**Background**

Upstairs windows are hard to clean from inside and dangerous to clean from a ladder. We make small household appliances on our own assembly lines, with our own tooling and a spare-parts service. We want to add a corded window cleaning robot. It holds itself on upright glass by suction, wets the pane and wipes it, while the user steers it by remote control.

**Goals**

- Hold on by a suction of 2,500 Pa, with 0.2 kg of water, wet cloth and hanging lead on top of its own mass.
- Travel at 5 m/min or more, also when climbing.
- Carry at least 60 ml of water, and wet the glass ahead whether it climbs or descends.
- Turn back at window frames and at the bare edges of frameless glass.
- Stay on the glass, without creeping down, for at least 15 minutes after a mains failure.
- Let the user take off the cloth for washing, and fill the water, without tools.

**Constraints**

- 60,000 a year, at a factory cost of no more than 45 euros without the adapter.
- At most 240 x 240 mm over everything, 85 mm high and 1.5 kg dry.
- It runs from our existing adapter, 24 V and 3 A (72 W), through a 5.5 x 2.1 mm locking connector on a 4.6 mm lead.
- It hangs on our 4 mm safety rope, which ends in an eye with a ferrule of 10 x 16 mm. The rope's anchorage must take 800 N, for a fall of 2 m.
- The handle must take a pull of 70 N away from the glass.
- Noise below 70 dB(A) at 1 m.
- Any lithium battery must meet IEC 62133-2.

# The design

### What the glass asks for

I budget 1.3 kg dry. With the 0.2 kg payload the robot weighs 1.5 × 9.81 = 14.7 N. The cloth drags by an estimated 7 N, so climbing takes about 22 N. Everything hangs on friction, so the first question is how much suction force fits into 240 mm.

| Choice | Option | At the brief's limits | Result |
|---|---|---|---|
| Holding and driving | Two turning suction discs, 120 mm, with a 20 mm wiping rim | 2 × π/4 × 0.08² = 0.010 m², so 25 N; the weight alone needs a friction of 0.59 through wet cloth | Loses |
| | One sealed square round two rubber tracks | 0.0295 m² × 2,500 Pa = 74 N | Chosen |
| Cloth | Fixed to the chassis | A thick or folded cloth lifts the tracks | Loses |
| | On a sprung plate | Springs take only 3.6 N | Chosen |
| Water | Pump and nozzles | Adds a pump, its driver and valves for two directions | Loses on cost |
| | Two mesh atomisers fed by wicks from one tank | No pump | Chosen |

### Keeping the load on the tracks

The cloth plate slides on four chassis posts, 1.6 mm toward the glass and 1.3 mm away from it. Four springs of 0.9 N press it on. A thin rubber lip, leaning outward, seals it to the chassis; the outside air keeps the lip shut. After the springs, the lip and four edge probes of 0.8 N, about 66 N of the 74 N remain on the tracks. Climbing then needs a friction of 22 / 66 = 0.33.

### Climbing, and staying put without power

A track pulls 11 N at a pitch radius of 14.3 mm, which is 0.16 N m. A brushed motor gives 5.5 mN m at 9,700 rpm. A worm on a 23-tooth wheel and two stages of 15 to 38 teeth make 148 to 1. At an estimated 45 % efficiency that gives 0.37 N m. The sprocket turns at 66 rpm and moves 90 mm a turn: 5.9 m/min.

A spur train would let the weight turn the motors back, and would need a brake. The worm's lead angle is atan(0.6 / 7.2) = 4.8°, so a friction of about 0.08 in the mesh holds it.

At the 0.7 N m peak the drive shaft, 4 mm with flats 3 mm apart, sees less than 16 × 700 / (π × 3³) = 132 MPa in torsion. It runs in two bronze bushes. A 25 N spring behind the idler puts 12.5 N in each strand, so the slack side stays tight under the 11 N pull.

### The fan

A 64 mm closed impeller at 22,000 rpm has a tip speed of 74 m/s. Since ρu² is 6,500 Pa, 2,500 Pa needs a pressure coefficient of 0.38. With an assumed leak of 3 l/s the air takes 7.5 W. The motor gives 0.018 N m, or 41 W, so an efficiency of 18 % is enough. Air enters through a perforated dome and leaves by four side notches with foam behind them.

### Seeing a bare edge in time

A sprung probe stands in each corner, 98.5 mm from both centre lines. The suction opening in the cloth ends at 83.5 mm. A probe blocks its light beam after dropping 1.8 mm, when the glass edge is still about 11 mm outside the opening. At 5.9 m/min that leaves 0.11 s to stop. Light passes only while the probe is on the glass, so a dead lamp also reads as an edge. Frames meet the corner rollers and show in the motor current.

### Water without a pump

The tank holds 67.6 × 38.6 × 27.4 mm, about 69 ml after corners and draft. Felt, ribs and tongue take less than 6 ml of that, which leaves at least 63 ml. An H-shaped felt reaches its corners and touches both wicks. The atomisers face up and down the pane, tilted 15° toward the glass. The lower one sits up to 184 mm below the tank's top, a head of 1.8 kPa. A vent valve that opens only at 2 kPa keeps that head off the disc.

### Falls and the handle

The rope's eye sits on a 6 mm steel pin, held at one end in the cord holder and at the other in the cover. With 9.3 mm between the seats' middles, 800 N bends it to 800 × 9.3 / 4 / 21.2 = 88 MPa. Two screws hold the handle cap, 12 mm above and 46 mm below its middle. A pull of 70 N at the middle puts 70 × 46 / 58 = 56 N on the upper one.

### Supply and leads

The battery is a bought pack of 14.8 V and 650 mAh, which leaves its certification with its maker. On it the main board is to hold the fan at 18,700 rpm. Neither this rule, nor those below for charging, tracks, sprays and fan, nor the battery gauge is in the model yet. At 1,600 rpm a volt and 0.3 ohm that takes 18.7 / 1.6 + 2.2 × 0.3 = 12.3 V; with 0.5 V for the diode, the four cells give it down to 3.2 V each. Suction falls to 2,500 × (18.7 / 22)² = 1,810 Pa, leaving 74 × (18.7 / 22)² − 8 = 45 N on the tracks. Holding then needs a friction of 14.7 / 45 = 0.33, no more than climbing on the mains; at 17,500 rpm only 39 N would remain, and it would need 0.38. The robot draws 26 W at 17,500 rpm, so 26 × (18.7 / 17.5)³ = 32 W here. That is 2.2 A at 14.8 V and 2.5 A from a nearly empty pack, too much for the pack's present 2 A supply, which must still be raised to 3 A. With the sprays off, 0.5 A is left for the tracks to drive the robot back; they take 0.66 A at rated torque, and climbing needs less than half of that torque. Its friction is the limit: 22 / 45 = 0.49 on the pack, against 0.33 on the mains, so the tracks may slip. Driving down needs less than holding, because the cloth's drag then helps to carry the weight. Motors, bearings, sensors, speaker and connectors are bought too. On the main board each kind of lead has its own keyed plug, and forks in the housings keep leads away from the fan. The water hose lies in a saddle in the splash wall that shields the main board.

### Pieces, materials and processes

At 60,000 a year the plastic pieces repay moulds, so they carry draft and, where possible, need no slides.

| Pieces | Material | Process | What it asks of the shape |
|---|---|---|---|
| Chassis, cover, handle, track cases, cloth plate | ABS | Injection moulding | Draft, thin ribs, cored bosses |
| Output gear, worm wheel, sprocket, idler | Acetal | Moulding; worm wheel teeth hobbed | Gates kept off thrust faces |
| Middle gear | PA6-GF30 | Moulding | Stiffer, for the loaded 15-tooth pinion |
| Worm, impeller hub | Brass C360 | Turning | One chucking, then the back face |
| Drive shaft | Stainless 303 | Turning, milling, grinding | Straight flats |
| Impeller, shroud | PC | Moulding, welding | Blades sit in grooves; a land to trim for balance |
| Tank and base | ABS | Moulding, welding | Tongue to locate them |
| Tracks, plate seal, fan ring | EPDM | Compression moulding | Tracks cured over a polyester cord |
| Nozzle seats, grommet, tank plug | Silicone | Compression moulding | Can be peeled off the core |
| Probes, feet, corner rollers | Acetal | Moulding | Foot welded to probe |
| Gaskets, mufflers, cloth, hook tape | Foam, felt, PET | Die cutting | Flat outlines |
| Springs | Stainless 304 | Coiling | Plain seats |

### Assembly and service

Track units, fan, water system and corner units are built separately. All but the corner units enter the chassis from above; those go in from the glass side. The cover lies beside the chassis while its harness is plugged in, then takes four screws from below. Seal, springs, plate and cloth follow. With the cloth peeled off, the cover's screws are reached through 6 mm holes in the plate. The tank plug has a fin to pinch and a 44 × 28 mm opening for two fingers.

### Check against the brief

| Target | Verdict |
|---|---|
| 2,500 Pa with 0.2 kg payload | To be tested, with friction on wet glass |
| 5 m/min | Met by the drive: 5.9 at rated torque, 0.37 N m where climbing takes 0.16; whether the tracks grip wet glass at the friction of 0.33 is to be tested |
| 60 ml, wetting ahead both ways | Volume met: at least 63 ml; how well the wicks feed both sprays against the vent's 2 kPa is to be tested |
| Frames and bare edges | To be tested |
| Steering by remote control | To be tested from indoors: the infrared receiver faces away from the glass, so a second one on the glass side may be needed |
| 15 minutes without mains | To be tested: 9.6 Wh / 32 W = 18 min with a new pack. The 15 minutes take 32 × 15 / 60 = 8 Wh, so a pack that has aged below 83 % must be replaced; how well the main board's gauge follows that ageing is to be tested, and creep also |
| Cloth and filling without tools | Met: the cloth peels off its hook tape, and two fingers pull the plug by its 16 × 6 mm fin |
| 240 × 240 × 85 mm | Met: 217 × 217 over the rollers; 77 high with the probes dropped |
| 1.5 kg dry | To be weighed: 1.3 kg is a budget |
| 72 W | To be measured, as only 2 W are spare on estimated losses; if they are used up, the tracks' cap must come down. Fan 48, tracks at rated torque 16 and sprays 3 make 67 W. The electronics add about 3 W: 5 V × 0.2 A = 1 W for the 3.3 V regulator, 1 W for the speaker and 1 W for losses, so 70 W in all. The charger's 7 W would be too much, so the main board stops charging while the tracks run, and caps them at 16 W together. The pack then charges only at a standstill, so no cleaning begins until a gauge on the main board shows the 8 Wh for the 15 minutes. That bars only the start: after a mains failure the tracks still answer the remote control, and the user can drive the robot back down the pane. Whether it also climbs on the pack, at a friction of 0.49, is to be tested. When the mains return, the sprays stay off until the gauge shows the 8 Wh again, so that cleaning does not go on with a drained pack |
| Adapter and rope interfaces | Met in size: 5.5 × 2.1 mm socket on a 4.6 mm lead, and room for the 4 mm rope's eye and 10 × 16 mm ferrule. Whether the socket's M10 lock fits the adapter's plug is to be confirmed |
| 800 N anchorage | To be tested by a drop; pin at 88 MPa, but its ABS seats and the screws of holder and cover must be worked out first |
| 70 N on the handle | To be tested: 56 N on the upper screw from a pull at the middle, more from one near the upper end |
| 70 dB(A) | To be tested |
| IEC 62133-2 | To be shown for the bought pack |
| 45 euros | Not costed; wicks, brushed motors and the brakeless worm drive serve it |

Some weak spots stay open. The rollers cost the cloth its corners, so the pane's corners stay unwiped; the buyer has yet to say whether that will do. On the glass nothing stops the fan at once: a fault stops tracks and sprays but leaves the fan running, because stopping it would drop the robot. That question, too, is still to be put to the buyer. Off the glass it can only catch hair, so the main board stops it at once when all four probes have dropped and the vacuum sensor still answers but shows no vacuum. A silent sensor does not count, since a dead 3.3 V supply darkens all four probes too.

design.py (build123d, millimetres) builds the pieces and their assembly, and ends with product, the parts list, where each made piece names the folder of its shop programs. Its other words: bodies: what moves as one, the first standing still; joins: how the copies of a body hold; joints: a tree, each at 0 in the pose drawn; holds_by: the pair that keeps a setting, or hand, or load; loose: taken away before the rest moves; stops: copies that meet at the end of a range; couples: gears, screws, belts and cables; followers: pushed along until they touch; springs: their two ends; cables: drawn only; order: each copy with the way it comes from, and how far; show: about six seconds of the product at work; stands: false if it is held, hung or bolted down; bends: pressed aside as the other moves; yearly: how many are made in a year; spec: the ratings, loads, sizes and flows of such a product; drives: what moves each axis; tools: tool points with their payload. Part 1 of 4:

FILE: design.py
"""Square window cleaning robot: a suction fan, two rubber tracks, a floating cloth plate and two sprays.

The robot's own frame: X across the face, Y along the handle, Z away from the glass.
A track unit's frame: x along the track, y away from the glass, z outward from the track's middle.
"""
import math
from functools import cache

from build123d import *


# Moulding and screws
DRAFT = 1
RIB_DRAFT = 0.6
RIB = 1.5
SCREW, SCREW_L, SCREW_PILOT, SCREW_HOLE, SCREW_BOSS = 2.9, 8, 2.35, 3.2, 6.2
SMALL, SMALL_L, SMALL_PILOT, SMALL_HOLE, SMALL_BOSS = 2.2, 6.5, 1.8, 2.4, 5
SCREW_WELL, SMALL_WELL = 6.4, 4.8  # counterbores for the heads
EAR = 2  # thickness under a screw's head
BOARD = 1.6

# Cover
SIDE, CORNER = 215, 6
SEAM_Z, FACE_Z, HANDLE_Z = 20, 60, 74
WALL = 2.5
CEILING_Z = FACE_Z - WALL
FACE_BEVEL = 2.2
STEP, STEP_HIGH_Z, STEP_LOW_Z, STEP_FLAT, STEP_RAMP, STEP_BLEND = 1.3, 52.5, 42.5, 63, 22, 25
VENT_L, VENT_H, VENT_Y = 44, 2.5, 46
MUFFLER_X, MUFFLER_Y, MUFFLER_L, MUFFLER_W, MUFFLER_T = 98.5, 50, 38, 6, 8  # foam behind the vents
WINDOW_AT, WINDOW_W, WINDOW_H, WINDOW_R, WINDOW_T = (-69, 70), 36, 19, 4, 1.2
RECEIVER_X, LAMP_X = -11.5, (-3, 5, 13)  # from the window's middle
SPEAKER_AT, SPEAKER_D, SPEAKER_Z = (64.5, 70), 28, CEILING_Z - 1
SLOT_L, SLOT_W, SLOT_PITCH, SLOT_ROW, SLOT_PAIR = 7.2, 1.5, 8.7, 4.6, 11.6
NOTCH_X, NOTCH_W, NOTCH_Y, NOTCH_Z = -56, 22, -101.3, 45
TOWER_X, TOWER_Y, TOWER_Z = 96.8, 76, 44  # the cover's screws
COVER_RIBS_X, COVER_RIBS_Y, COVER_RIB_H = (66, 88), (-66, -42, -16, 16, 46), 3.4
INDICATOR_W, INDICATOR_H, INDICATOR_SCREW, INDICATOR_Z = 36, 33, 13, 51
HARNESS_X, HARNESS_Y, HARNESS_Z, HARNESS_SLOT = -79, 42, 45, 3  # forks hold the cover's leads away from the fan

# Handle
DISH_W, DISH_L, DISH_R, DISH_RIM = 74, 166, 27, 1.2
DISH_Z, DISH_WALL, DISH_SLOPE, DISH_BLEND = 54, 2.3, 50, 14
DISH_SCREW_X, DISH_SCREW_Y, DISH_SCREW_Z = 40, 74, 51.5
DISH_GUSSETS = [(22, 5), (14, 20)]  # from each screw to the dish's floor
STEM_W, STEM_L, STEM_R, STEM_Z = 34, 125, 5, 71.2
CAP_W, CAP_L, CAP_R, CAP_H, CAP_RIM = 36, 127, 6, 4.3, 1.5
CAP_SCREWS, CAP_SCREW_Z, CAP_RIB_X, CAP_RIB_H = [(0, 12), (0, -46)], 63.5, 9, 5
PANEL_T = 1
BUTTON_Y, BUTTON_W, BUTTON_R, BUTTON_SUNK = 44.5, 17, 2.5, 0.3
BUTTON_WALL, BUTTON_LASH, SWITCH_TRAVEL = 1.4, 0.6, 0.25  # the lash outlasts the tolerances between cap and switch
SWITCH_H, SWITCH_BODY_H, SWITCH_Z, SWITCH_SCREW_X = 5, 3.5, 64, 9.5
BUTTON_SEAT_Z, BUTTON_SPRING_D, BUTTON_SPRING_WIRE = HANDLE_Z - BUTTON_SUNK - BUTTON_WALL, 5, 0.4  # it switches at 5 N
BUTTON_BOARD_W, BUTTON_BOARD_L, BUTTON_BOARD_Y = 26, 26, 40
HANDLE_WIRE_AT = (0, 32)

# Cord entry
CORD_D, CORD_X, ROPE_D, ROPE_X = 4.6, -52.5, 4, -59.5
CORD_Z = CEILING_Z - 3.2
HOLDER_FRONT_Y, HOLDER_END_Y, HOLDER_GRIP_Y = -103.2, -74, -94
ANCHOR_AT, ANCHOR_Z, ANCHOR_D, ANCHOR_L, ANCHOR_BOSS = (ROPE_X, -64), 44.5, 6, 14, 12
EYE_AT_Z, EYE_L, EYE_ROOM, FERRULE_D, FERRULE_L = 52, 12, ROPE_D + 0.4, 10, 16  # the rope's crimped eye
HOLDER_SCREWS = [(NOTCH_X - 18, -94), (NOTCH_X + 18, -94), (ROPE_X, -53)]
DC_D, DC_X = 13, -20
RELIEF_W, RELIEF_L, RELIEF_H = 7.4, 4.1, 6.2  # strain relief on the lead

# Chassis
FLOOR_Z, FLOOR_TOP = 13, 16
BAND_DRAFT, LIP_H, FLOOR_RIB_Z = 5, 3, 19.6
GASKET_Z, GASKET_T, GASKET_W = 17.4, 2, 3.2  # track units and tank seat at GASKET_Z
UNDER_BOSS_Z = 9
MAIN_W, MAIN_L, MAIN_Y, MAIN_Z, MAIN_SCREW_X, MAIN_SCREW_Y = 110, 50, -70, 23.5, 51, 21
BATTERY_X, BATTERY_T, BATTERY_L, BATTERY_H, BATTERY_PAD = -94, 16, 56, 32, 3
CUSHION_T, CUSHION_H, CRADLE_TOP = 5, 16, 36  # foam against the track case takes up 2 mm of the pack's swelling
SPLASH_Y, SPLASH_HALF, SPLASH_TOP = -43.6, 54, 43  # keeps drips and the wet exhaust off the main board
LEAD_FORK_X, LEAD_FORK_Y, LEAD_Z = 90, 50, 41  # the leads of the upper corners
BARB_AT, BARB_D, BARB_Z, BARB_L, SENSOR_AT = (68, -79), 3.4, 22, 5, (46, -79)  # vacuum tapping and its sensor

# Floating plate and cloth
PLATE_SIDE, PLATE_Z, PLATE_TOP, PLATE_RIM_Z = 207, 5, 7.5, 9
PLATE_OUT, PLATE_IN = 1.6, 1.3  # travel from the working place
GUIDE_X, GUIDE_Y, GUIDE_D, GUIDE_SEAT_Z, GUIDE_TOP_Z = 46, 66, 6, 9, 19.5
GUIDE_POCKET, GUIDE_CUP = 10.6, 14
PLATE_SPRING_D, PLATE_SPRING_WIRE = 8.6, 0.5  # 0.9 N each
SEAL_SIDE, SEAL_R, SEAL_FOOT_W, SEAL_FOOT_T = 172.4, 16, 3.4, 1.5  # outside of the foot
SEAL_LIP, SEAL_LEAN, SEAL_BEND = 0.8, 55, 0.4  # the lip is drawn free; the plate bends it back that far, with under 1 N in all
PLUG_ROOM_W, PLUG_ROOM_L = 44, 28  # for two fingers on the tank plug
ACCESS_D = 6  # holes under the cloth for the cover's screws
PILE_T, BACKING_T, TAPE_T = 2, 2.2, 1  # the tape's hooks reach 0.2 into the backing's loops
CLOTH_OPEN, CLOTH_OPEN_R = 167, 6  # square, so that the cloth fits every way round

# Corners
CORNER_AT = 98.5
ROLLER_D, ROLLER_Z, ROLLER_TOP, ROLLER_GAP = 20, 2.3, 10.8, 2
SLEEVE_D, SLEEVE_Z, SLEEVE_POST, SLEEVE_END_Z, SLEEVE_SCREW = 19.6, 11, 9, 6.9, 12.8
RETAINER_D, RETAINER_BORE, RETAINER_T = 13, 7.6, 1.2
FOOT_D, FOOT_RAMP_H, FOOT_H, FOOT_SEAT_Z = 14.6, 4.6, 4.8, 2.6  # the ramp outlasts the drop, the tracks' play and the whole tread
PROBE_D, PROBE_L, PROBE_COLLAR_Z, PROBE_DROP, PROBE_LIFT = 4.2, 36.5, 18.5, 3, 2  # the lift outlasts tolerances and the whole tread
FLAG_W, FLAG_T, FLAG_WINDOW, FLAG_WINDOW_Z = 3.6, 1.4, 1.6, (29, 33.4)  # light passes only on the glass, so a dead switch reads as an edge
PROBE_SEAT_Z, PROBE_CEILING_Z, PROBE_SPRING_D, PROBE_SPRING_WIRE = 20, 27, 5, 0.3
OPTO_Z, OPTO_SCREW, OPTO_PEG = 28.6, 11.5, 4.4

# Track units
TRACK_X, AXLE_X, AXLE_Z = 70, 40, 17
TRACK_W, TRACK_PITCH, WHEEL_TEETH, TRACK_TOOTH, TREAD = 16, 5, 18, 1.2, 0.8
PITCH_R = WHEEL_TEETH * TRACK_PITCH / (2 * math.pi)
WHEEL_R, RIM_BORE = 13.9, 21.4
TRACK_CORD_W, TRACK_CORD_T = 8, 0.8
HUB_HALF, IDLER_HALF, GUIDE_RIDGE = 6.3, 6, 2  # a ridge round each wheel runs between the track's two rows of teeth
FORK_NOSE, FORK_BACK, FORK_H, FORK_HALF, FORK_WALL, FORK_TRAVEL = -4.5, 18.5, 9, 9.6, 3, 0.8  # the idler's fork, from its axle
TRACK_SPRING_D, TRACK_SPRING_WIRE, TRACK_SPRING_L = 7.5, 1, 12  # 25 N on the fork
SHOE_D, SHOE_GAP, SHOE_ANGLES = 2.4, 0.6, (10, 80)  # the track cannot ride out of the sprocket's teeth under these
TUNNEL, TUNNEL_R, CASE_WALL, CASE_FOOT = 9.8, 18.3, 2, 8
CASE = TUNNEL + CASE_WALL
CASE_END = AXLE_X + TUNNEL_R + CASE_WALL
CASE_EAR_X, CASE_EAR_Z, CASE_FLANGE = 68, 5.5, 3.5
CASE_SCREWS = [(-1, 24), (16, 24)]
SHAFT_D, SHAFT_FLATS, SHAFT_TIP_D, SHAFT_PLAY = 4, 3, 3, 0.02
SHAFT_START, SHAFT_GEAR_END, SHAFT_END = -22.6, -12.2, 10.3
BUSH_L, BUSH_Z = 4, 6.6
IDLER_PIN_D, IDLER_PIN_L, GEAR_PIN_D, GEAR_PIN_L = 4, 18, 3, 16
PIN_GRIP, PIN_PLAY, GEAR_PLAY = 0.03, 0.1, 0.2  # in the case, in the far seat and in the wheel; the pins' knurls are not drawn

# Gearing: a worm and two spur stages; worm, teeth and pins are packed with PAO lithium grease before the lid goes on
MODULE, PINION_TEETH, GEAR_TEETH, WORM_WHEEL_TEETH, BACKLASH = 0.6, 15, 38, 23, 0.1
SHIFTS = {PINION_TEETH: 0.3, GEAR_TEETH: -0.3}  # profile shifts, in modules
WORM_PITCH_D, WORM_L, WORM_START, WORM_BORE, WORM_ROOT_GAP = 7.2, 11, 7, 2, 0.45
WORM_LEAD, WORM_ANGLE = math.pi * MODULE, math.degrees(math.atan(MODULE / WORM_PITCH_D))
RATIO = WORM_WHEEL_TEETH * (GEAR_TEETH / PINION_TEETH) ** 2  # 148 to 1
CENTRES = MODULE * (PINION_TEETH + GEAR_TEETH) / 2
MIDDLE_ANGLE, WHEEL_ANGLE = 136, 175
OUTPUT_AT = (AXLE_X, AXLE_Z)
MIDDLE_AT = (AXLE_X + CENTRES * math.cos(math.radians(MIDDLE_ANGLE)), AXLE_Z + CENTRES * math.sin(math.radians(MIDDLE_ANGLE)))
WHEEL_AT = (MIDDLE_AT[0] + CENTRES * math.cos(math.radians(WHEEL_ANGLE)), MIDDLE_AT[1] + CENTRES * math.sin(math.radians(WHEEL_ANGLE)))
MOTOR_Y = WHEEL_AT[1] + (WORM_PITCH_D + MODULE * WORM_WHEEL_TEETH) / 2
MOTOR_Z, MIDDLE_Z, OUTPUT_Z = -25.3, -22.8, -18.3
GEAR_W, OUTPUT_W, PINION_RECESS, MIDDLE_BOSS = 4, 5.5, 1.8, 5.3
GATE_GROOVE_L, GATE_GROOVE_W, GATE_GROOVE_H = 5, 2, 0.5  # in the hubs of the spur gears and the idler
MIDDLE_PIN_Z, WHEEL_PIN_Z = -26.7, -30.3
MOTOR_D, MOTOR_L, MOTOR_BOSS, MOTOR_SHAFT, MOTOR_SCREW, BRACKET = 24.4, 31, 6.2, 2, 8.5, 2.4
LID_WALL, LID_Z, LID_DEEP_Z, LID_TOP, LID_LEFT, LID_RIGHT, LID_BOTTOM, LID_STEP_X = 1.6, -24.9, -31.6, 53.5, 16, 54, 3, 22.6
LID_SCREWS, LID_POST_Z = [(44, 34), (23, 12), (28.5, 45.5)], -18.5
# Four more screws along each unit hold the floor up against the gasket: by ears on the lid and the outer case, and from below under the motor
LID_EAR_X, LID_EAR_Z, SIDE_EAR_X, SIDE_EAR_Z, UNDER_LUG_X, UNDER_LUG_Z = 36, -31.8, 35.5, 18.3, -20, -19.3

# Fan
WELL_R, WELL_WALL, WELL_TOP, DOME_R, DOME_Z = 36.5, 2, 22.8, 24, 5
INLET_HOLE, INLET_PITCH, INLET_RINGS = 3.5, 4.5, 3
IMPELLER_R, EYE_R, BLADES, BLADE_T, BLADE_GROOVE = 32, 17, 11, 1.3, 0.4
EYE_WALL, EYE_GAP, EYE_RIB_Z, SHROUD_T = 1.3, 0.5, 9.6, 1.5  # the eye runs between two ribs of the dome
EYE_Z, SHROUD_IN_Z, SHROUD_OUT_Z, BLADE_TOP_Z, BACK_PLATE = 7.7, 11.5, 14.5, 19.5, 1.5
HUB_D, HUB_NOSE_D, HUB_NOSE_L, HUB_GRIP, HUB_GROOVE_D, HUB_GROOVE_Z = 6, 4.3, 0.8, 0.02, 5, (17, 19)
CARRIER_Z, CARRIER_H, CARRIER_HUB_R, SPOKES = 24, 5, 26.5, 10
FAN_EAR_X, FAN_EAR_Y, FAN_PILOT_D, FAN_PILOT_H = 21, 37.5, 4.8, 0.8
GUARD_R, GUARD_WALL, GUARD_Z, GUARD_TOP, GUARD_SCREW_R = 19.2, 1.2, 35, 51, 30.5
FAN_BOARD_R, FAN_BOARD_Z, FAN_SCREW_R = 24, 28.5, 8
FAN_TUBE_D, FAN_TUBE_TOP, FAN_SHAFT_D, FAN_BEARING_D, FAN_BEARING_W = 10, 46, 3, 7, 3
FAN_TIP_Z, FAN_HUB_Z, WAVE_H, WAVE_T = 8.4, 13, 0.6, 0.1
FAN_PHASE_R, FAN_PHASE_ANGLES = 16.5, (150, 170, 190)
FAN_LEAD_R, FAN_LEAD_ANGLES = 21.5, (244, 253, 262, 271)

# Water
TANK_W, TANK_L, TANK_R, TANK_Y, TANK_TOP, TANK_WALL = 72, 43, 6, 67.5, 49, 2.2
TANK_SCREWS = [(-41, 78), (41, 78)]
NECK_Y, NECK_D, NECK_BORE, NECK_Z = 60, 16, 12.4, 10
FIN_T, FIN_L, FIN_H = 3, 16, 6  # the plug is pinched by this
OUTLET_X, OUTLET_L, OUTLET_PAD = 26, 7, 7.6
PICKUP_W, PICKUP_T, PICKUP_RIB_X = 6, 6, 18
NOZZLE_Y, NOZZLE_Z, NOZZLE_HOLE, NOZZLE_TILT = 99.7, 36.5, 12, 15  # the sprays meet the glass 135 mm ahead
NOZZLE_D, NOZZLE_PLATE_W, NOZZLE_PLATE_T, NOZZLE_DEPTH = 21.6, 34, 1.6, 7.8
NOZZLE_SCREWS = [(10.3, 7.5), (-10.3, -7.5)]
NOZZLE_BACK = NOZZLE_DEPTH + NOZZLE_PLATE_T
SPIGOT_D, SPIGOT_BORE, SPIGOT_L, BARB, WICK_D = 6, 3.7, 8, 0.2, 3.4
GROMMET_D, GROMMET_L, GROMMET_FLANGE, GROMMET_SQUEEZE = 9, 3.6, 1.6, 0.15
DISC_D, DISC_T, DISC_Z, DISC_JOINT_R, LEAD_SLOT = 16, 0.6, -4.6, 5.4, 2.4
SEAT_D, SEAT_BORE, SEAT_SQUEEZE = 18.8, 13, 0.8
HOSE_D, HOSE_BORE, HOSE_BEND_Y, HOSE_BEND_R, CLIP_W = 8, 5, -46, 18, 3.5

# Keyed connectors, a size of its own for each kind of lead: ways, pitch, and height of socket and plug
PLUG_H, POWER_PLUG_H, PLUG_GRIP = 8, 9.8, 0.04
CONNECTORS = {"Supply": (2, 2.5, 7, POWER_PLUG_H), "Battery": (3, 2.5, 7, POWER_PLUG_H), "Four way": (4, 2.5, 7, POWER_PLUG_H),
              "Two way": (2, 2, 6, PLUG_H), "Three way": (3, 2, 6, PLUG_H), "Six way": (6, 2, 6, PLUG_H), "Ten way": (10, 2, 6, PLUG_H)}
SOCKETS = {  # place and turn on the main board
    "supply": (-51, -67, 90), "battery": (-51, -77.5, 90), "fan": (0, -49.5, 0), "left motor": (-40, -51, 0), "right motor": (40, -51, 0),
    "upper left corner": (-51, -57.5, 90), "upper right corner": (51, -57.5, 90), "lower left corner": (-42, -89, 0), "lower right corner": (42, -89, 0),
    "upper nozzle": (-12, -49.5, 0), "lower nozzle": (24, -90, 0), "cover": (-35.5, -61, 0)}
INDICATOR_SOCKET_AT = (HARNESS_X - WINDOW_AT[0], -6)
ENCODER_Z, ENCODER_SOCKET_X = -34.2, -8

HANG_Z = 215


def four(x, y):
    return [(x, y), (-x, y), (-x, -y), (x, -y)]


def ring_of(radius, count, start=0):
    return [polar(radius, start + k * 360 / count) for k in range(count)]


def polar(radius, angle):
    return radius * math.cos(math.radians(angle)), radius * math.sin(math.radians(angle))


CORNERS = four(CORNER_AT, CORNER_AT)
TOWERS = four(TOWER_X, TOWER_Y)
GUIDES = four(GUIDE_X, GUIDE_Y)
FAN_EARS = four(FAN_EAR_X, FAN_EAR_Y)
FAN_SCREWS = ring_of(FAN_SCREW_R, 3)
DISH_SCREWS = four(DISH_SCREW_X, DISH_SCREW_Y)
TRACK_SCREWS = four(TRACK_X - CASE_EAR_Z, CASE_EAR_X) + four(TRACK_X + CASE_EAR_Z, CASE_EAR_X) + four(TRACK_X + LID_EAR_Z, LID_EAR_X)[:2]
SIDE_SCREWS, UNDER_SCREWS = four(TRACK_X + SIDE_EAR_Z, SIDE_EAR_X), four(TRACK_X + UNDER_LUG_Z, UNDER_LUG_X)[:2]
GUARD_SCREWS = ring_of(GUARD_SCREW_R, 2, 3 * 360 / SPOKES)
MAIN_SCREWS = [(x, MAIN_Y + y) for x, y in four(MAIN_SCREW_X, MAIN_SCREW_Y)]
SLEEVE_SCREWS = four(CORNER_AT, CORNER_AT - SLEEVE_SCREW) + four(CORNER_AT - SLEEVE_SCREW, CORNER_AT)
OPTO_SCREWS = four(*[CORNER_AT - OPTO_SCREW / math.sqrt(2)] * 2)
OPTO_PEGS = four(*[CORNER_AT - OPTO_PEG / math.sqrt(2)] * 2)
INDICATOR_SCREWS = [(WINDOW_AT[0], WINDOW_AT[1] + side * INDICATOR_SCREW) for side in (-1, 1)]
SWITCH_SCREWS = [(side * SWITCH_SCREW_X, BUTTON_Y) for side in (-1, 1)]
MIDDLE = [(0, 0)]
UP, DOWN = (Align.CENTER, Align.CENTER, Align.MIN), (Align.CENTER, Align.CENTER, Align.MAX)
CUT = Mode.SUBTRACT


# Features that many pieces share

def rounded(width, length, radius, at=(0, 0)):
    with BuildSketch() as sketch:
        with Locations(at):
            RectangleRounded(width, length, radius) if radius else Rectangle(width, length)
    return sketch.sketch


def outline(*corners):
    """A polygon, anticlockwise; a third number rounds that corner."""
    with BuildSketch() as sketch:
        Polygon(*[corner[:2] for corner in corners], align=None)
        for x, y, radius in (corner for corner in corners if len(corner) == 3):
            fillet(sketch.vertices().sort_by_distance((x, y, 0))[0], radius)
    return sketch.sketch


def prism(sketch, z0, z1, draft=DRAFT, mode=Mode.ADD, blend=0, bevel=0):
    """The sketch at z0, narrowing by the draft toward z1, where blend rounds the edge or bevel chamfers it."""
    with BuildPart() as block:
        extrude(sketch, abs(z1 - z0), taper=draft)
        if blend or bevel:
            (fillet if blend else chamfer)(block.faces().sort_by(Axis.Z)[-1].edges(), blend or bevel)
    solid = block.part if z1 > z0 else block.part.mirror(Plane.XY)
    return add(solid.moved(Pos(0, 0, z0)), mode=mode)


def posts(spots, d, z0, z1, draft=RIB_DRAFT, mode=Mode.ADD):
    """Round bosses, d across at z0, narrowing by the draft toward z1."""
    end = d / 2 - abs(z1 - z0) * math.tan(math.radians(draft))
    low, high = (d / 2, end) if z1 > z0 else (end, d / 2)
    with Locations(*[(x, y, min(z0, z1)) for x, y in spots]):
        return Cone(low, high, abs(z1 - z0), align=UP, mode=mode) if draft else Cylinder(low, abs(z1 - z0), align=UP, mode=mode)


def holes(spots, d, z0, z1, draft=0, lead=0):
    """Holes from their mouth at z0 to z1, with a lead-in chamfer."""
    mouth = [(d / 2 + lead, z0), (d / 2, z0 + math.copysign(lead, z1 - z0))] if lead else [(d / 2, z0)]
    with BuildPart() as core:
        turned((0, z0), *mouth, (d / 2 - abs(z1 - z0) * math.tan(math.radians(draft)), z1), (0, z1))
    with Locations(*spots):
        add(core.part, mode=CUT)


def pilots(spots, d, z0, z1):
    """Cored holes for thread-forming screws."""
    holes(spots, d, z0, z1, RIB_DRAFT, 0.3)


def ribs(lines, z0, z1, thick=RIB):
    """Straight ribs, each from one point to another, rooted at z0."""
    with BuildSketch() as sketch:
        for a, b in lines:
            with Locations(((a[0] + b[0]) / 2, (a[1] + b[1]) / 2)):
                Rectangle(math.dist(a, b), thick, rotation=math.degrees(math.atan2(b[1] - a[1], b[0] - a[0])))
    prism(sketch.sketch, z0, z1, RIB_DRAFT)


def lead_forks(spots, slot, z0, z1, bottom, turn=0):
    """Tabs rooted at z0, slotted from their tip at z1 down to the bottom; the leads are pushed into the slot."""
    with BuildPart() as fork:
        prism(rounded(slot + 5, 1.8, 0), z0, z1, RIB_DRAFT)
        prism(rounded(slot + 0.2, 4, 0), z1, bottom, RIB_DRAFT, CUT)
        prism(rounded(slot + 1.4, 6, 0), z1, z1 + math.copysign(1.2, z0 - z1), 30, CUT)
    with Locations(*[Location(spot, turn) for spot in spots]):
        add(fork.part)


def turned(*profile, mode=Mode.ADD):
    """A profile of (radius, z) points revolved about Z."""
    with BuildSketch(Plane.XZ) as sketch:
        Polygon(*profile, align=None)
    return revolve(sketch.sketch, Axis.Z, mode=mode)


def spigot(d, length):
    """For a soft hose, with a low barb."""
    r = d / 2
    waist = r - BARB * d / SPIGOT_D - 0.05
    with BuildPart() as barbed:
        turned((0, 0), (r, 0), (r - 0.05, length - 4.2), (waist, length - 3.6), (waist, length - 2.8), (r - 0.05, length - 2.2), (r - 0.4, length), (0, length))
    return barbed.part


# Cover and handle

def cover_form(inset):
    """The cover's outer body, or the same body that much further in."""
    side, corner, foot = SIDE - 2 * inset, CORNER - inset, SEAM_Z - bool(inset)
    high, low = STEP_HIGH_Z - inset, STEP_LOW_Z - inset
    lean = (high - STEP - foot) * math.tan(math.radians(DRAFT))
    wall_x = side / 2 - lean - STEP
    with BuildPart() as form:
        prism(rounded(side, side, corner), foot, high - STEP)
        prism(rounded(side - 2 * lean, side - 2 * lean, corner - lean), high - STEP, high + 0.5, 45)
        ramp = [(STEP_FLAT, low, STEP_BLEND), (STEP_FLAT + STEP_RAMP, high, STEP_BLEND), (STEP_FLAT + STEP_RAMP + 10, high + 1.2)]  # the styling step dips on each side
        dip = outline(*ramp, (0, high + 4), *[(-y, *rest) for y, *rest in ramp[::-1]])
        scoop = extrude(Plane.YZ.offset(wall_x - 1) * Pos(0, 1) * dip, 6, dir=(1, 0, -1), mode=Mode.PRIVATE)
        with PolarLocations(0, 4):
            add(scoop, mode=CUT)
        prism(rounded(side - 2 * STEP, side - 2 * STEP, corner - STEP), foot + 1, FACE_Z - inset, bevel=FACE_BEVEL - 0.7 * inset)
    return form.part


PORT = Location((0, SIDE / 2 - 4, NOZZLE_Z - (SIDE / 2 - NOZZLE_Y - DISC_Z) * math.tan(math.radians(NOZZLE_TILT))), (-90, 0, 0))


def nozzle_port():
    """The flared opening in the upper wall that a spray leaves by."""
    with BuildPart() as port:
        with Locations(PORT):
            Cone(NOZZLE_HOLE / 2 - 1.5, NOZZLE_HOLE / 2 + 1.5, 6, align=UP)
    return port.part


@cache
def make_cover():
    root = CEILING_Z + 0.1
    with BuildPart() as cover:
        add(cover_form(0))
        add(cover_form(WALL), mode=CUT)
        # Stiffening ribs, screw bosses and seats
        ribs([((side * (DISH_W / 2 + 5), y), (side * (SIDE / 2 - 3), y)) for side in (-1, 1) for y in COVER_RIBS_Y], root, root - COVER_RIB_H)
        ribs([((side * x, COVER_RIBS_Y[0]), (side * x, COVER_RIBS_Y[-1])) for side in (-1, 1) for x in COVER_RIBS_X], root, root - COVER_RIB_H + 0.4)
        ribs([((BATTERY_X - 6, y), (BATTERY_X + 6, y)) for y in (-8, 8)], root, FLOOR_RIB_Z + BATTERY_H + BATTERY_PAD - 0.9)
        ribs([((x, y), (x, math.copysign(NOZZLE_Y - 4, y))) for x, y in four(NOZZLE_PLATE_W / 2 - 2, SIDE / 2 - 4)], root, NOZZLE_Z + NOZZLE_D / 2 + 0.3, 1.6)
        lead_forks([(HARNESS_X, y) for y in COVER_RIBS_Y[1:4]], HARNESS_SLOT, root, HARNESS_Z, root - COVER_RIB_H)
        for spots, end in ((TOWERS, TOWER_Z), (DISH_SCREWS, DISH_SCREW_Z), (HOLDER_SCREWS, NOTCH_Z)):
            posts(spots, SCREW_BOSS, root, end)
            pilots(spots, SCREW_PILOT, end, CEILING_Z + 0.5)
        posts(INDICATOR_SCREWS, SMALL_BOSS, root, INDICATOR_Z)
        pilots(INDICATOR_SCREWS, SMALL_PILOT, INDICATOR_Z, CEILING_Z)
        posts([ANCHOR_AT], ANCHOR_BOSS, root, EYE_AT_Z + EYE_ROOM / 2 + 0.2)
        holes([ANCHOR_AT], ANCHOR_D + 0.15, root - COVER_RIB_H, ANCHOR_Z + ANCHOR_L + 0.1, lead=0.5)
        posts([SPEAKER_AT], SPEAKER_D + 3, root, SPEAKER_Z - 1.8)
        holes([SPEAKER_AT], SPEAKER_D + 0.3, SPEAKER_Z - 1.8, SPEAKER_Z, lead=0.3)
        holes([SPEAKER_AT], SPEAKER_D - 2.6, SPEAKER_Z, CEILING_Z)
        # Indicator window's pocket, with holes for the receiver and three lamps
        prism(rounded(WINDOW_W + 3, WINDOW_H + 1.6, WINDOW_R + 1, WINDOW_AT), root, CEILING_Z - 0.7)
        prism(rounded(WINDOW_W + 0.2, WINDOW_H + 0.2, WINDOW_R + 0.1, WINDOW_AT), FACE_Z, FACE_Z - WINDOW_T, 0, CUT)
        holes([(WINDOW_AT[0] + RECEIVER_X, WINDOW_AT[1])], 8, FACE_Z, CEILING_Z - 1)
        holes([(WINDOW_AT[0] + x, WINDOW_AT[1]) for x in LAMP_X], 4, FACE_Z, CEILING_Z - 1)
        # Speaker slots in rows of two, three and two
        with BuildSketch(Plane.XY.offset(FACE_Z)):
            with Locations(SPEAKER_AT):
                with GridLocations(SLOT_PITCH, 0, 3, 1):
                    SlotOverall(SLOT_L, SLOT_W)
                with GridLocations(SLOT_PAIR, 2 * SLOT_ROW, 2, 2):
                    SlotOverall(SLOT_L, SLOT_W)
        extrude(amount=-WALL, mode=CUT)
        prism(rounded(DISH_W + 0.3, DISH_L + 0.3, DISH_R + 0.15), FACE_Z, CEILING_Z, 0, CUT)
        prism(rounded(NOTCH_W + 0.4, 12, 2, (NOTCH_X, NOTCH_Y - 6)), FACE_Z + 1, NOTCH_Z, mode=CUT)
        prism(rounded(NOTCH_W + 1.8, 13.4, 2.7, (NOTCH_X, NOTCH_Y - 6)), FACE_Z, FACE_Z - 1, 45, CUT)  # no sharp edge for the rope
        with Locations(*four(SIDE / 2, VENT_Y)):
            prism(rounded(8, VENT_L, 0), SEAM_Z, SEAM_Z + VENT_H, 15, CUT)
        with PolarLocations(0, 2):
            add(nozzle_port(), mode=CUT)
    return cover.part


@cache
def make_handle_dish():
    floor = DISH_Z - DISH_WALL
    with BuildPart() as dish:
        prism(rounded(DISH_W, DISH_L, DISH_R), CEILING_Z, FACE_Z, 0)
        prism(rounded(DISH_W + 5, DISH_L + 5, DISH_R + 2.5), CEILING_Z, CEILING_Z - 1.6, 0)  # flange
        prism(rounded(DISH_W - 3, DISH_L - 3, DISH_R - 1.5), CEILING_Z - 0.8, floor, DISH_SLOPE, blend=DISH_BLEND + DISH_WALL)
        ribs([((x, y), (x - math.copysign(dx, x), y - math.copysign(dy, y))) for x, y in DISH_SCREWS for dx, dy in DISH_GUSSETS], CEILING_Z, floor - 1.4, 1.8)
        prism(rounded(DISH_W - 2 * DISH_RIM, DISH_L - 2 * DISH_RIM, DISH_R - DISH_RIM), FACE_Z, DISH_Z, DISH_SLOPE, CUT, DISH_BLEND)
        prism(rounded(STEM_W, STEM_L, STEM_R), DISH_Z, STEM_Z, 1.5)
        root = [edge for edge in dish.edges().filter_by_position(Axis.Z, DISH_Z - 0.01, DISH_Z + 0.01) if abs(edge.center().X) < STEM_W / 2 + 1 and abs(edge.center().Y) < STEM_L / 2 + 1]
        fillet(root, 1.5)
        prism(rounded(STEM_W - 4, STEM_L - 4, STEM_R - 2), STEM_Z, DISH_Z, RIB_DRAFT, CUT)
        # Cups for the cover's bosses, towers for the cap and bosses for the button board
        posts(DISH_SCREWS, SCREW_BOSS + 3.6, CEILING_Z, DISH_SCREW_Z - EAR)
        ribs([((x * 0.84, y * 0.95), (x * 0.94, y * 0.98)) for x, y in DISH_SCREWS], CEILING_Z, CEILING_Z - 2.3, 8)
        holes(DISH_SCREWS, SCREW_BOSS + 0.4, CEILING_Z, DISH_SCREW_Z, RIB_DRAFT, 0.4)
        holes(DISH_SCREWS, SCREW_HOLE, DISH_SCREW_Z, DISH_SCREW_Z - EAR)
        posts(CAP_SCREWS, SCREW_WELL + 3.4, DISH_Z, CAP_SCREW_Z)
        holes(CAP_SCREWS, SCREW_WELL, floor, CAP_SCREW_Z - EAR, RIB_DRAFT)
        holes(CAP_SCREWS, SCREW_HOLE, CAP_SCREW_Z, CAP_SCREW_Z - EAR)
        posts(SWITCH_SCREWS, SMALL_BOSS, DISH_Z, SWITCH_Z - BOARD)
        pilots(SWITCH_SCREWS, SMALL_PILOT, SWITCH_Z - BOARD, DISH_Z + 1)
        holes([HANDLE_WIRE_AT], 9, DISH_Z, floor)
        lead_forks([(x, HARNESS_Y) for x in (-20, 20)], HARNESS_SLOT - 1, floor + 0.5, HARNESS_Z + 0.5, floor - 0.6, 90)
    return dish.part


@cache
def make_handle_cap():
    skirt = HANDLE_Z - CAP_H
    with BuildPart() as cap:
        prism(rounded(CAP_W, CAP_L, CAP_R), skirt, HANDLE_Z, blend=0.7)
        prism(rounded(CAP_W - 2 * CAP_RIM, CAP_L - 2 * CAP_RIM, CAP_R - CAP_RIM), HANDLE_Z, HANDLE_Z - PANEL_T, 0, CUT)
        prism(rounded(STEM_W - 0.4, STEM_L - 0.4, STEM_R - 0.2), skirt, STEM_Z, 5, CUT)
        prism(rounded(BUTTON_W + 0.5, BUTTON_W + 0.5, BUTTON_R + 0.25, (0, BUTTON_Y)), HANDLE_Z, STEM_Z, 0, CUT)
        # Ribs and bosses inside the stem
        ribs([((x, 4 - STEM_L / 2), (x, BUTTON_Y - BUTTON_W / 2 - 4)) for x in (-CAP_RIB_X, CAP_RIB_X)], STEM_Z, STEM_Z - CAP_RIB_H, 1.3)
        ribs([((3 - STEM_W / 2, y), (STEM_W / 2 - 3, y)) for _, y in CAP_SCREWS], STEM_Z, STEM_Z - CAP_RIB_H + 0.4, 1.3)
        posts(CAP_SCREWS, SCREW_BOSS, STEM_Z, CAP_SCREW_Z)
        pilots(CAP_SCREWS, SCREW_PILOT, CAP_SCREW_Z, STEM_Z)
    return cap.part


@cache
def make_handle_face():
    with BuildPart() as face:
        with BuildSketch():
            RectangleRounded(CAP_W - 2 * CAP_RIM - 0.2, CAP_L - 2 * CAP_RIM - 0.2, CAP_R - CAP_RIM - 0.1)
            with Locations((0, BUTTON_Y)):
                RectangleRounded(BUTTON_W + 0.6, BUTTON_W + 0.6, BUTTON_R + 0.3, mode=CUT)
        extrude(amount=PANEL_T)
    return face.part


@cache
def make_power_button():
    top = HANDLE_Z - BUTTON_SUNK - STEM_Z
    with BuildPart() as button:
        prism(rounded(BUTTON_W, BUTTON_W, BUTTON_R), 0, top, blend=0.5)
        prism(rounded(BUTTON_W + 2.6, BUTTON_W + 2.6, BUTTON_R + 1), 0, -1.1, 0)  # captive flange
        prism(rounded(BUTTON_W - 2.6, BUTTON_W - 2.6, BUTTON_R - 1.2), -1.1, top - BUTTON_WALL, mode=CUT)
        posts(MIDDLE, 2.6, top - BUTTON_WALL, SWITCH_Z + SWITCH_H + BUTTON_LASH - STEM_Z)
    return button.part


@cache
def make_button_spring():
    return coil(BUTTON_SPRING_D, BUTTON_SPRING_WIRE, BUTTON_SEAT_Z - SWITCH_Z - SWITCH_BODY_H)


@cache
def make_indicator_window():
    with BuildPart() as window:
        prism(rounded(WINDOW_W, WINDOW_H, WINDOW_R), 0, WINDOW_T, 2)
    return window.part


@cache
def make_cord_holder():
    front, wall, seat = HOLDER_FRONT_Y, 2, EYE_AT_Z - EYE_ROOM / 2
    left, right = NOTCH_X - NOTCH_W / 2 - wall, NOTCH_X + NOTCH_W / 2 + wall
    tail_x, tail_y = HOLDER_SCREWS[-1]
    with BuildPart() as holder:
        prism(outline((left, front, 1), (right, front, 1), (right, HOLDER_END_Y + 1, 3), (tail_x + 4, tail_y + 4, 3), (tail_x - 4, tail_y + 4, 3), (left, ANCHOR_AT[1], 3)),
              NOTCH_Z, NOTCH_Z - EAR, 0)
        prism(rounded(math.dist(*HOLDER_SCREWS[:2]) + 8, 8, 3.9, (NOTCH_X, HOLDER_SCREWS[0][1])), NOTCH_Z, NOTCH_Z - EAR, 0)
        cheeks = [NOTCH_X + side * (NOTCH_W + wall - 0.2) / 2 for side in (-1, 1)]
        ribs([((x, front + 0.4), (x, HOLDER_END_Y - 9)) for x in cheeks], NOTCH_Z, CEILING_Z, wall)
        ribs([((cheeks[0], NOTCH_Y + wall / 2), (cheeks[1], NOTCH_Y + wall / 2))], NOTCH_Z, CEILING_Z, wall)
        ribs([((CORD_X - 3.6, HOLDER_GRIP_Y), (cheeks[1], HOLDER_GRIP_Y))], NOTCH_Z, CEILING_Z, wall)  # traps the lead's strain relief
        with BuildSketch(Plane.XZ.offset(-HOLDER_GRIP_Y - wall)):
            for x, d in ((CORD_X, CORD_D + 0.2), (ROPE_X, EYE_ROOM)):
                with Locations((x, CORD_Z + 2)):
                    SlotOverall(d + 4, d, rotation=90)
        extrude(amount=12, mode=CUT)
        mouth = holder.edges().filter_by_position(Axis.X, ROPE_X - ROPE_D / 2 - 0.3, ROPE_X + ROPE_D / 2 + 0.3).filter_by_position(Axis.Y, NOTCH_Y, NOTCH_Y + 0.3)
        fillet(mouth.filter_by_position(Axis.Z, NOTCH_Z + 1, CEILING_Z - 0.1), 1)  # the rope is drawn round this edge in a fall
        # The rope's anchor, strutted by both cheeks to the front, which bears on the cover's wall
        posts([ANCHOR_AT], ANCHOR_BOSS, NOTCH_Z, seat)
        ribs([((x, HOLDER_END_Y - 10), (x, HOLDER_END_Y)) for x in cheeks], NOTCH_Z, seat - 0.4, wall - 0.2)
        ribs([((x, HOLDER_END_Y - 0.5), ANCHOR_AT) for x in cheeks], NOTCH_Z, seat - 0.6, wall - 0.2)
        holes([ANCHOR_AT], ANCHOR_D + 0.08, seat, ANCHOR_Z + 2.8, RIB_DRAFT, 0.3)
        holes([ANCHOR_AT], ANCHOR_D - PIN_GRIP, ANCHOR_Z + 2.8, ANCHOR_Z)
        holes(HOLDER_SCREWS, SCREW_HOLE, NOTCH_Z, NOTCH_Z - EAR)
    return holder.part


# Chassis, floating plate and cloth

def track_window(margin, end=CASE_END, radius=0.6):
    """What the right track unit needs of the floor, with a margin round it."""
    outer, inner, lid = TRACK_X + CASE + margin, TRACK_X - CASE - margin, TRACK_X + LID_Z - margin
    corners = [(outer, -end - margin), (outer, end + margin), (inner, end + margin), (inner, LID_RIGHT + margin),
               (lid, LID_RIGHT + margin), (lid, LID_LEFT - margin), (inner, LID_LEFT - margin), (inner, -end - margin)]
    return outline(*[(x, y, radius) for x, y in corners])


def track_windows(margin, z0, z1, **more):
    window = prism(track_window(margin, **more), z0, z1, 0, Mode.PRIVATE)
    add([window, window.mirror(Plane.YZ)], mode=CUT)

@cache
def make_chassis():
    root, lip = FLOOR_TOP - 0.1, SIDE - 2 * WALL - 0.4
    with BuildPart() as chassis:
        prism(rounded(SIDE, SIDE, CORNER), SEAM_Z, FLOOR_Z, BAND_DRAFT, blend=1.5)
        prism(rounded(lip, lip, CORNER - WALL - 0.2), SEAM_Z, SEAM_Z + LIP_H, 4)
        prism(rounded(lip - 2.9, lip - 2.9, CORNER - WALL - 1.65), SEAM_Z + LIP_H, FLOOR_TOP, RIB_DRAFT, CUT)
        with Locations(*four(SIDE / 2, VENT_Y)):
            prism(rounded(10, VENT_L + 2, 0), SEAM_Z + LIP_H, SEAM_Z, 10, CUT)
        wall, case = SIDE / 2 - 3, TRACK_X + CASE + CASE_FLANGE + 1
        sides = [((side * wall, y), (side * case, y)) for side in (-1, 1) for y in (-62, -LEAD_FORK_Y, -SIDE_EAR_X, -20, 0, 20, SIDE_EAR_X, LEAD_FORK_Y, 62)]
        ends = [((x, side * wall), (x, side * (CASE_EAR_X + 6))) for side in (-1, 1) for x in (-76, -59, 59, 76)]
        bay = [((x, -WELL_R - 6), (x, -wall)) for x in (-32, 32)] + [((x, -WELL_R - 4), (x, -NOZZLE_Y + 6)) for x in (-10, 10)]
        across = [((-2 * TRACK_X + case, y), (2 * TRACK_X - case, y)) for y in (-55.5, -80)]
        across += [((side * (TANK_W / 2 + 2), 92), (side * 76, 92)) for side in (-1, 1)]
        across += [((side * (WELL_R + 2), y), (side * (2 * TRACK_X - case), y)) for side in (-1, 1) for y in (-32, -8)]
        ribs(sides + ends + bay + across, root, FLOOR_RIB_Z, 1.8)
        lead_forks(four(LEAD_FORK_X, LEAD_FORK_Y), 2, root, LEAD_Z + 4, LEAD_Z - 1.2)
        # Splash wall, with a saddle for the hose
        ribs([((-SPLASH_HALF, SPLASH_Y), (SPLASH_HALF, SPLASH_Y))], root, SPLASH_TOP, 2)
        with BuildSketch(Plane.XZ.offset(-SPLASH_Y)):
            with Locations((OUTLET_X, NOZZLE_Z)):
                Circle(HOSE_D / 2 + 0.1)
                Trapezoid(HOSE_D + 1.2, HOSE_D, 86.4, rotation=180, align=(Align.CENTER, Align.MAX))
        extrude(amount=2, both=True, mode=CUT)
        # A low wall locates the plate's seal
        prism(rounded(SEAL_SIDE + 2.6, SEAL_SIDE + 2.6, SEAL_R + 1.3), FLOOR_Z, FLOOR_Z - 0.8, 0)
        prism(rounded(SEAL_SIDE + 0.2, SEAL_SIDE + 0.2, SEAL_R + 0.1), FLOOR_Z, FLOOR_Z - 0.8, 0, CUT)
        # Fan well with its perforated inlet dome
        turned((0, DOME_Z), (DOME_R, DOME_Z), (WELL_R - 0.1, DOME_Z + 6), (WELL_R + 0.1, FLOOR_Z + 1), (WELL_R, WELL_TOP), (0, WELL_TOP))
        turned((0, DOME_Z + 2), (DOME_R - 0.5, DOME_Z + 2), (WELL_R - WELL_WALL - 0.2, DOME_Z + 7.3), (WELL_R - WELL_WALL, WELL_TOP), (0, WELL_TOP), mode=CUT)
        holes(MIDDLE + [spot for k in range(1, INLET_RINGS + 1) for spot in ring_of(k * INLET_PITCH, 6 * k)], INLET_HOLE, DOME_Z, DOME_Z + 2)
        for r in (EYE_R - EYE_GAP - 1, EYE_R + EYE_WALL + EYE_GAP):  # labyrinth round the impeller's eye
            turned((r, DOME_Z + 2), (r + 1, DOME_Z + 2), (r + 1, EYE_RIB_Z), (r, EYE_RIB_Z))
        posts(FAN_EARS, SCREW_BOSS + 0.6, root, CARRIER_Z)
        posts(FAN_EARS, FAN_PILOT_D, CARRIER_Z, CARRIER_Z + FAN_PILOT_H - 0.1, 5)  # these centre the carrier
        pilots(FAN_EARS, SCREW_PILOT, CARRIER_Z + FAN_PILOT_H - 0.1, FLOOR_TOP)
        # Track units and tank
        track_windows(0.4, FLOOR_Z, FLOOR_TOP)
        posts(TRACK_SCREWS + TANK_SCREWS, SCREW_BOSS, root, GASKET_Z)
        posts(TRACK_SCREWS + TANK_SCREWS, SCREW_BOSS, FLOOR_Z, UNDER_BOSS_Z)
        pilots(TRACK_SCREWS + TANK_SCREWS, SCREW_PILOT, GASKET_Z, UNDER_BOSS_Z + 1.5)
        posts(SIDE_SCREWS, SMALL_BOSS, root, FLOOR_RIB_Z)
        pilots(SIDE_SCREWS, SMALL_PILOT, FLOOR_RIB_Z, FLOOR_Z + 1.2)
        posts(UNDER_SCREWS, SMALL_WELL + 2.8, root, GASKET_Z)
        holes(UNDER_SCREWS, SMALL_WELL, FLOOR_Z, GASKET_Z - EAR)
        holes(UNDER_SCREWS, SMALL_HOLE, GASKET_Z, GASKET_Z - EAR)
        ribs([((x, NECK_Y - 10), (x, NECK_Y + 26)) for x in (-24, 24)], root, GASKET_Z)
        holes([(0, NECK_Y)], NECK_D + 0.4, FLOOR_TOP, FLOOR_Z)
        # Rails for the nozzles
        ribs([((x - 2.5, y + way * (NOZZLE_PLATE_T / 2 + 0.85)), (x + 2.5, y + way * (NOZZLE_PLATE_T / 2 + 0.85)))
              for x, y in four(NOZZLE_PLATE_W / 2, NOZZLE_Y - NOZZLE_PLATE_T / 2) for way in (-1, 1)], root, NOZZLE_Z - 4)
        ribs([((x, y - 2), (x, y + 2)) for x, y in four(NOZZLE_PLATE_W / 2 + 0.9, NOZZLE_Y - NOZZLE_PLATE_T / 2)], root, NOZZLE_Z - 4.5)
        # Main board, vacuum tapping and battery cradle
        posts(MAIN_SCREWS, SMALL_BOSS, root, MAIN_Z)
        pilots(MAIN_SCREWS, SMALL_PILOT, MAIN_Z, FLOOR_TOP)
        posts([BARB_AT], 5, root, BARB_Z)
        with Locations((*BARB_AT, BARB_Z)):
            add(spigot(BARB_D, BARB_L))
        holes([BARB_AT], 1.6, FLOOR_Z, BARB_Z + BARB_L, RIB_DRAFT)
        outer, end = BATTERY_X - BATTERY_T / 2 - 0.9, BATTERY_L / 2 + 1.5
        ribs([((outer, -end - 0.5), (outer, end + 0.5))], root, CRADLE_TOP, 1.7)
        ribs([((outer, y), (-case, y)) for y in (-end, end)], root, CRADLE_TOP - 4)
        # Towers for the cover's screws
        posts(TOWERS, SCREW_WELL + 3.8, root, TOWER_Z)
        ribs([((x, y), (math.copysign(lip / 2 - 0.8, x), y)) for x, y in TOWERS], root, SEAM_Z + LIP_H - 0.5)
        holes(TOWERS, SCREW_WELL + 0.4, FLOOR_Z, TOWER_Z - EAR, RIB_DRAFT)
        holes(TOWERS, SCREW_HOLE, TOWER_Z, TOWER_Z - EAR)
        # Guide posts of the floating plate, in their spring pockets
        posts(GUIDES, GUIDE_CUP, root, GUIDE_TOP_Z + 1.8)
        holes(GUIDES, GUIDE_POCKET, FLOOR_Z, GUIDE_TOP_Z, DRAFT)
        posts(GUIDES, GUIDE_D + 0.2, GUIDE_TOP_Z, PLATE_Z)
        pilots(GUIDES, SCREW_PILOT, PLATE_Z, GUIDE_TOP_Z)
        # Corner towers, with the bosses for sleeve and optical switch
        posts(CORNERS, SLEEVE_POST + 3, root, OPTO_Z)
        holes(CORNERS, SLEEVE_POST - 0.4, FLOOR_Z, PROBE_CEILING_Z, RIB_DRAFT, 0.3)
        with PolarLocations(math.hypot(CORNER_AT, CORNER_AT), 4, 45):  # the slot keeps the probe's flag across the beam
            prism(rounded(FLAG_W + 0.3, FLAG_T + 0.3, 0), OPTO_Z, PROBE_CEILING_Z, 0, CUT)
        posts(SLEEVE_SCREWS, SMALL_BOSS, root, SEAM_Z)
        pilots(SLEEVE_SCREWS, SMALL_PILOT, FLOOR_Z, SEAM_Z - 1.4)
        posts(OPTO_SCREWS, SMALL_BOSS, root, OPTO_Z)
        pilots(OPTO_SCREWS, SMALL_PILOT, OPTO_Z, FLOOR_TOP + 1)
        posts(OPTO_PEGS, 1.5, OPTO_Z, OPTO_Z + 1.3, 3)
    return chassis.part


def pad_outline(side, opening=False):
    """The plate's and the cloth's outline, cut away round the four rollers."""
    with BuildSketch() as sketch:
        Rectangle(side, side)
        with Locations(*CORNERS):
            Circle(ROLLER_D / 2 + ROLLER_GAP + (PLATE_SIDE - side) / 2, mode=CUT)
        fillet(sketch.vertices(), 1.5)
        if opening:
            RectangleRounded(CLOTH_OPEN, CLOTH_OPEN, CLOTH_OPEN_R, mode=CUT)
    return sketch.sketch


def seal_outline(out):
    """The outside of the seal's foot, or that much further out."""
    return rounded(SEAL_SIDE + 2 * out, SEAL_SIDE + 2 * out, SEAL_R + out)


@cache
def make_floating_plate():
    with BuildPart() as plate:
        prism(pad_outline(PLATE_SIDE), PLATE_Z, PLATE_TOP, 0)
        reach = CORNER_AT - SLEEVE_SCREW - 4
        ribs([((way * PLATE_SIDE / 2 - way, -reach), (way * PLATE_SIDE / 2 - way, reach)) for way in (-1, 1)], PLATE_TOP, PLATE_RIM_Z, 1.8)
        ribs([((-reach, way * PLATE_SIDE / 2 - way), (reach, way * PLATE_SIDE / 2 - way)) for way in (-1, 1)], PLATE_TOP, PLATE_RIM_Z, 1.8)
        # Openings for tracks, inlet, tank plug and screwdriver, and cups for the springs
        holes(TOWERS, ACCESS_D, PLATE_Z, PLATE_TOP)
        track_windows(1, PLATE_Z, PLATE_TOP, radius=2)
        holes(MIDDLE, 2 * WELL_R, PLATE_Z, PLATE_TOP)
        prism(rounded(PLUG_ROOM_W, PLUG_ROOM_L, 8, (0, NECK_Y)), PLATE_Z, PLATE_TOP, 0, CUT)
        posts(GUIDES, GUIDE_CUP, PLATE_TOP, FLOOR_Z - PLATE_IN)
        holes(GUIDES, GUIDE_POCKET, FLOOR_Z - PLATE_IN, GUIDE_SEAT_Z, DRAFT, 0.4)
        holes(GUIDES, GUIDE_POCKET, PLATE_Z, PLATE_Z + PLATE_OUT)
        holes(GUIDES, GUIDE_D + 0.6, GUIDE_SEAT_Z, PLATE_Z + PLATE_OUT, lead=0.3)
    return plate.part


@cache
def make_plate_seal():
    """The lip leans outward, so that the outside air keeps it on the plate through all of the plate's travel."""
    foot, tip, land = FLOOR_Z - SEAL_FOOT_T, PLATE_TOP - SEAL_BEND, 0.3
    slope, across = math.tan(math.radians(SEAL_LEAN)), SEAL_LIP / math.cos(math.radians(SEAL_LEAN))
    reach = (foot - tip - land) * slope
    with BuildPart() as seal:
        prism(seal_outline(reach), tip, tip + land, 0)
        prism(seal_outline(reach), tip + land, foot, SEAL_LEAN)
        prism(seal_outline(reach + land * slope - across), tip, foot, SEAL_LEAN, CUT)
        prism(seal_outline(0), foot, FLOOR_Z, 0)
        prism(seal_outline(-SEAL_FOOT_W), foot, FLOOR_Z, 0, CUT)
    return seal.part


@cache
def make_hook_tape():
    with BuildPart() as tape:
        extrude(pad_outline(PLATE_SIDE - 1, opening=True), TAPE_T)
        holes(TOWERS, ACCESS_D, 0, TAPE_T)
    return tape.part


@cache
def make_cloth_backing():
    with BuildPart() as backing:
        extrude(pad_outline(PLATE_SIDE, opening=True), BACKING_T)
    return backing.part


@cache
def make_cloth():
    with BuildPart() as cloth:
        extrude(pad_outline(PLATE_SIDE, opening=True), PILE_T)
    return cloth.part


def coil(d, wire, length):
    with BuildPart() as spring:
        Cylinder(d / 2, length, align=UP)
        Cylinder(d / 2 - wire, length, align=UP, mode=CUT)
    return spring.part


@cache
def make_plate_spring():
    return coil(PLATE_SPRING_D, PLATE_SPRING_WIRE, GUIDE_TOP_Z - GUIDE_SEAT_Z)


@cache
def make_muffler():
    with BuildPart() as muffler:
        prism(rounded(MUFFLER_W, MUFFLER_L, 1), 0, MUFFLER_T, 0)
    return muffler.part


# Corner units

@cache
def make_corner_sleeve():
    ears = [(-SLEEVE_SCREW, 0), (0, -SLEEVE_SCREW)]
    with BuildPart() as sleeve:
        with BuildSketch(Plane.XY.offset(SLEEVE_Z)):
            Circle(SLEEVE_D / 2)
            for x, y in ears:
                SlotCenterPoint((x / 2, y / 2), (x, y), 6.4)
        extrude(amount=FLOOR_Z - SLEEVE_Z)
        posts(MIDDLE, SLEEVE_POST - 0.6, FLOOR_Z, PROBE_COLLAR_Z - PROBE_DROP, 3)
        posts(MIDDLE, SLEEVE_POST, SLEEVE_Z, SLEEVE_END_Z + RETAINER_T)
        posts(MIDDLE, RETAINER_BORE, SLEEVE_END_Z + RETAINER_T, SLEEVE_END_Z, 0)
        holes(MIDDLE, PROBE_D + 0.6, PROBE_COLLAR_Z - PROBE_DROP, SLEEVE_END_Z, RIB_DRAFT, 0.3)
        holes(ears, SMALL_HOLE, SLEEVE_Z, FLOOR_Z)
    return sleeve.part


@cache
def make_corner_roller():
    hub = SLEEVE_END_Z + RETAINER_T + 0.2
    with BuildPart() as roller:
        posts(MIDDLE, ROLLER_D, ROLLER_Z, ROLLER_TOP)
        fillet(roller.edges().filter_by(GeomType.CIRCLE).sort_by(Axis.Z)[-1], 0.8)
        holes(MIDDLE, ROLLER_D - 3.4, ROLLER_Z, ROLLER_TOP - 1.7, DRAFT)
        posts(MIDDLE, SLEEVE_POST + 3.6, ROLLER_TOP - 1.7, hub, DRAFT)
        holes(MIDDLE, SLEEVE_POST + 0.35, ROLLER_TOP, hub, RIB_DRAFT, 0.3)
    return roller.part


@cache
def make_roller_retainer():
    with BuildPart() as retainer:
        posts(MIDDLE, RETAINER_D, 0, RETAINER_T, 0)
        holes(MIDDLE, RETAINER_BORE + 0.06, RETAINER_T, 0, lead=0.3)
    return retainer.part


@cache
def make_probe():
    guide, shoulder = PROBE_SPRING_D / 2 - PROBE_SPRING_WIRE - 0.25, PROBE_CEILING_Z - PROBE_LIFT
    with BuildPart() as probe:
        turned((0, FOOT_SEAT_Z), (PROBE_D / 2 - 0.3, FOOT_SEAT_Z), (PROBE_D / 2, FOOT_SEAT_Z + 0.3), (PROBE_D / 2, PROBE_COLLAR_Z), (3.6, PROBE_COLLAR_Z), (3.6, PROBE_SEAT_Z),
               (guide, PROBE_SEAT_Z), (guide, shoulder), (0, shoulder))
        with BuildSketch(Plane.YZ):  # the flag and its window
            add(outline((-FLAG_W / 2, shoulder), (FLAG_W / 2, shoulder), (FLAG_W / 2, PROBE_L, 1), (-FLAG_W / 2, PROBE_L, 1)))
            with Locations((0, sum(FLAG_WINDOW_Z) / 2)):
                Rectangle(FLAG_WINDOW, FLAG_WINDOW_Z[1] - FLAG_WINDOW_Z[0], mode=CUT)
        extrude(amount=FLAG_T / 2, both=True)
    return probe.part


@cache
def make_probe_foot():
    """A ramp of 36 degrees: backing off, the edge of the glass lifts the dropped probe again."""
    with BuildPart() as foot:
        turned((0, 0), (1, 0), (FOOT_D / 2, FOOT_RAMP_H), (FOOT_D / 2, FOOT_H), (0, FOOT_H))
        fillet(foot.edges().filter_by(GeomType.CIRCLE).sort_by(Axis.Z)[0], 2)
        holes(MIDDLE, PROBE_D + 0.06, FOOT_H, FOOT_SEAT_Z, lead=0.3)
    return foot.part


@cache
def make_probe_spring():
    return coil(PROBE_SPRING_D, PROBE_SPRING_WIRE, PROBE_CEILING_Z - PROBE_SEAT_Z)


# Track units: the right one as drawn, the left one mirrored

def hood(inset, foot=CASE_FOOT):
    end, top, radius = CASE_END - inset, AXLE_Z + TUNNEL_R + CASE_WALL - inset, TUNNEL_R + CASE_WALL - inset
    return outline((-end, foot), (end, foot), (end, top, radius), (-end, top, radius))


def lid_outline(inset, start=BRACKET):
    return outline((start, GASKET_Z + inset), (LID_LEFT + inset, GASKET_Z + inset), (LID_LEFT + inset, LID_BOTTOM + inset, 8 - inset),
                   (LID_RIGHT - inset, LID_BOTTOM + inset, LID_RIGHT - AXLE_X - inset), (LID_RIGHT - inset, 34 - 0.4 * inset, 12 - inset),
                   (33 - 0.4 * inset, LID_TOP - inset, 12 - inset), (start, LID_TOP - inset))


def flange(x0, x1):
    """A stretch of the flange that seats on the track gasket."""
    return rounded(x1 - x0, EAR, 0, ((x0 + x1) / 2, GASKET_Z + EAR / 2))


def ear_pins(z):
    """The holes for the screws that hold a case down on the chassis."""
    with BuildPart() as pins:
        with Locations(*[Location((x, GASKET_Z - 1, z), (-90, 0, 0)) for x in (-CASE_EAR_X, CASE_EAR_X)]):
            Cylinder(SCREW_HOLE / 2, EAR + 2, align=UP)
    return pins.part


def slotted_ear(x, seat, root, z, hole):
    """An ear between two cheeks, from its root to a screw at z; its slot opens toward the tip, so that it needs no slide."""
    way = math.copysign(1, z)
    with BuildSketch() as channel:
        with Locations((x, seat)):
            Rectangle(2 * hole + 4, EAR + 3, align=(Align.CENTER, Align.MIN))
            with Locations((0, EAR + 0.07)):
                Rectangle(2 * hole + 0.6, 4, align=(Align.CENTER, Align.MIN), mode=CUT)
    prism(channel.sketch, root, z + way * hole, RIB_DRAFT)
    with BuildSketch(Plane.XZ.offset(-seat)) as slot:
        with Locations(Location((x, z), 90 + 90 * way)):
            Circle(hole / 2)
            Trapezoid(hole + 0.4, 4, math.degrees(math.atan(4 / 0.2)), align=(Align.CENTER, Align.MAX))
    extrude(slot.sketch, -EAR - 1, mode=CUT)


UNDER_LUG = Location((UNDER_LUG_X, GASKET_Z, UNDER_LUG_Z), (-90, 0, 0))
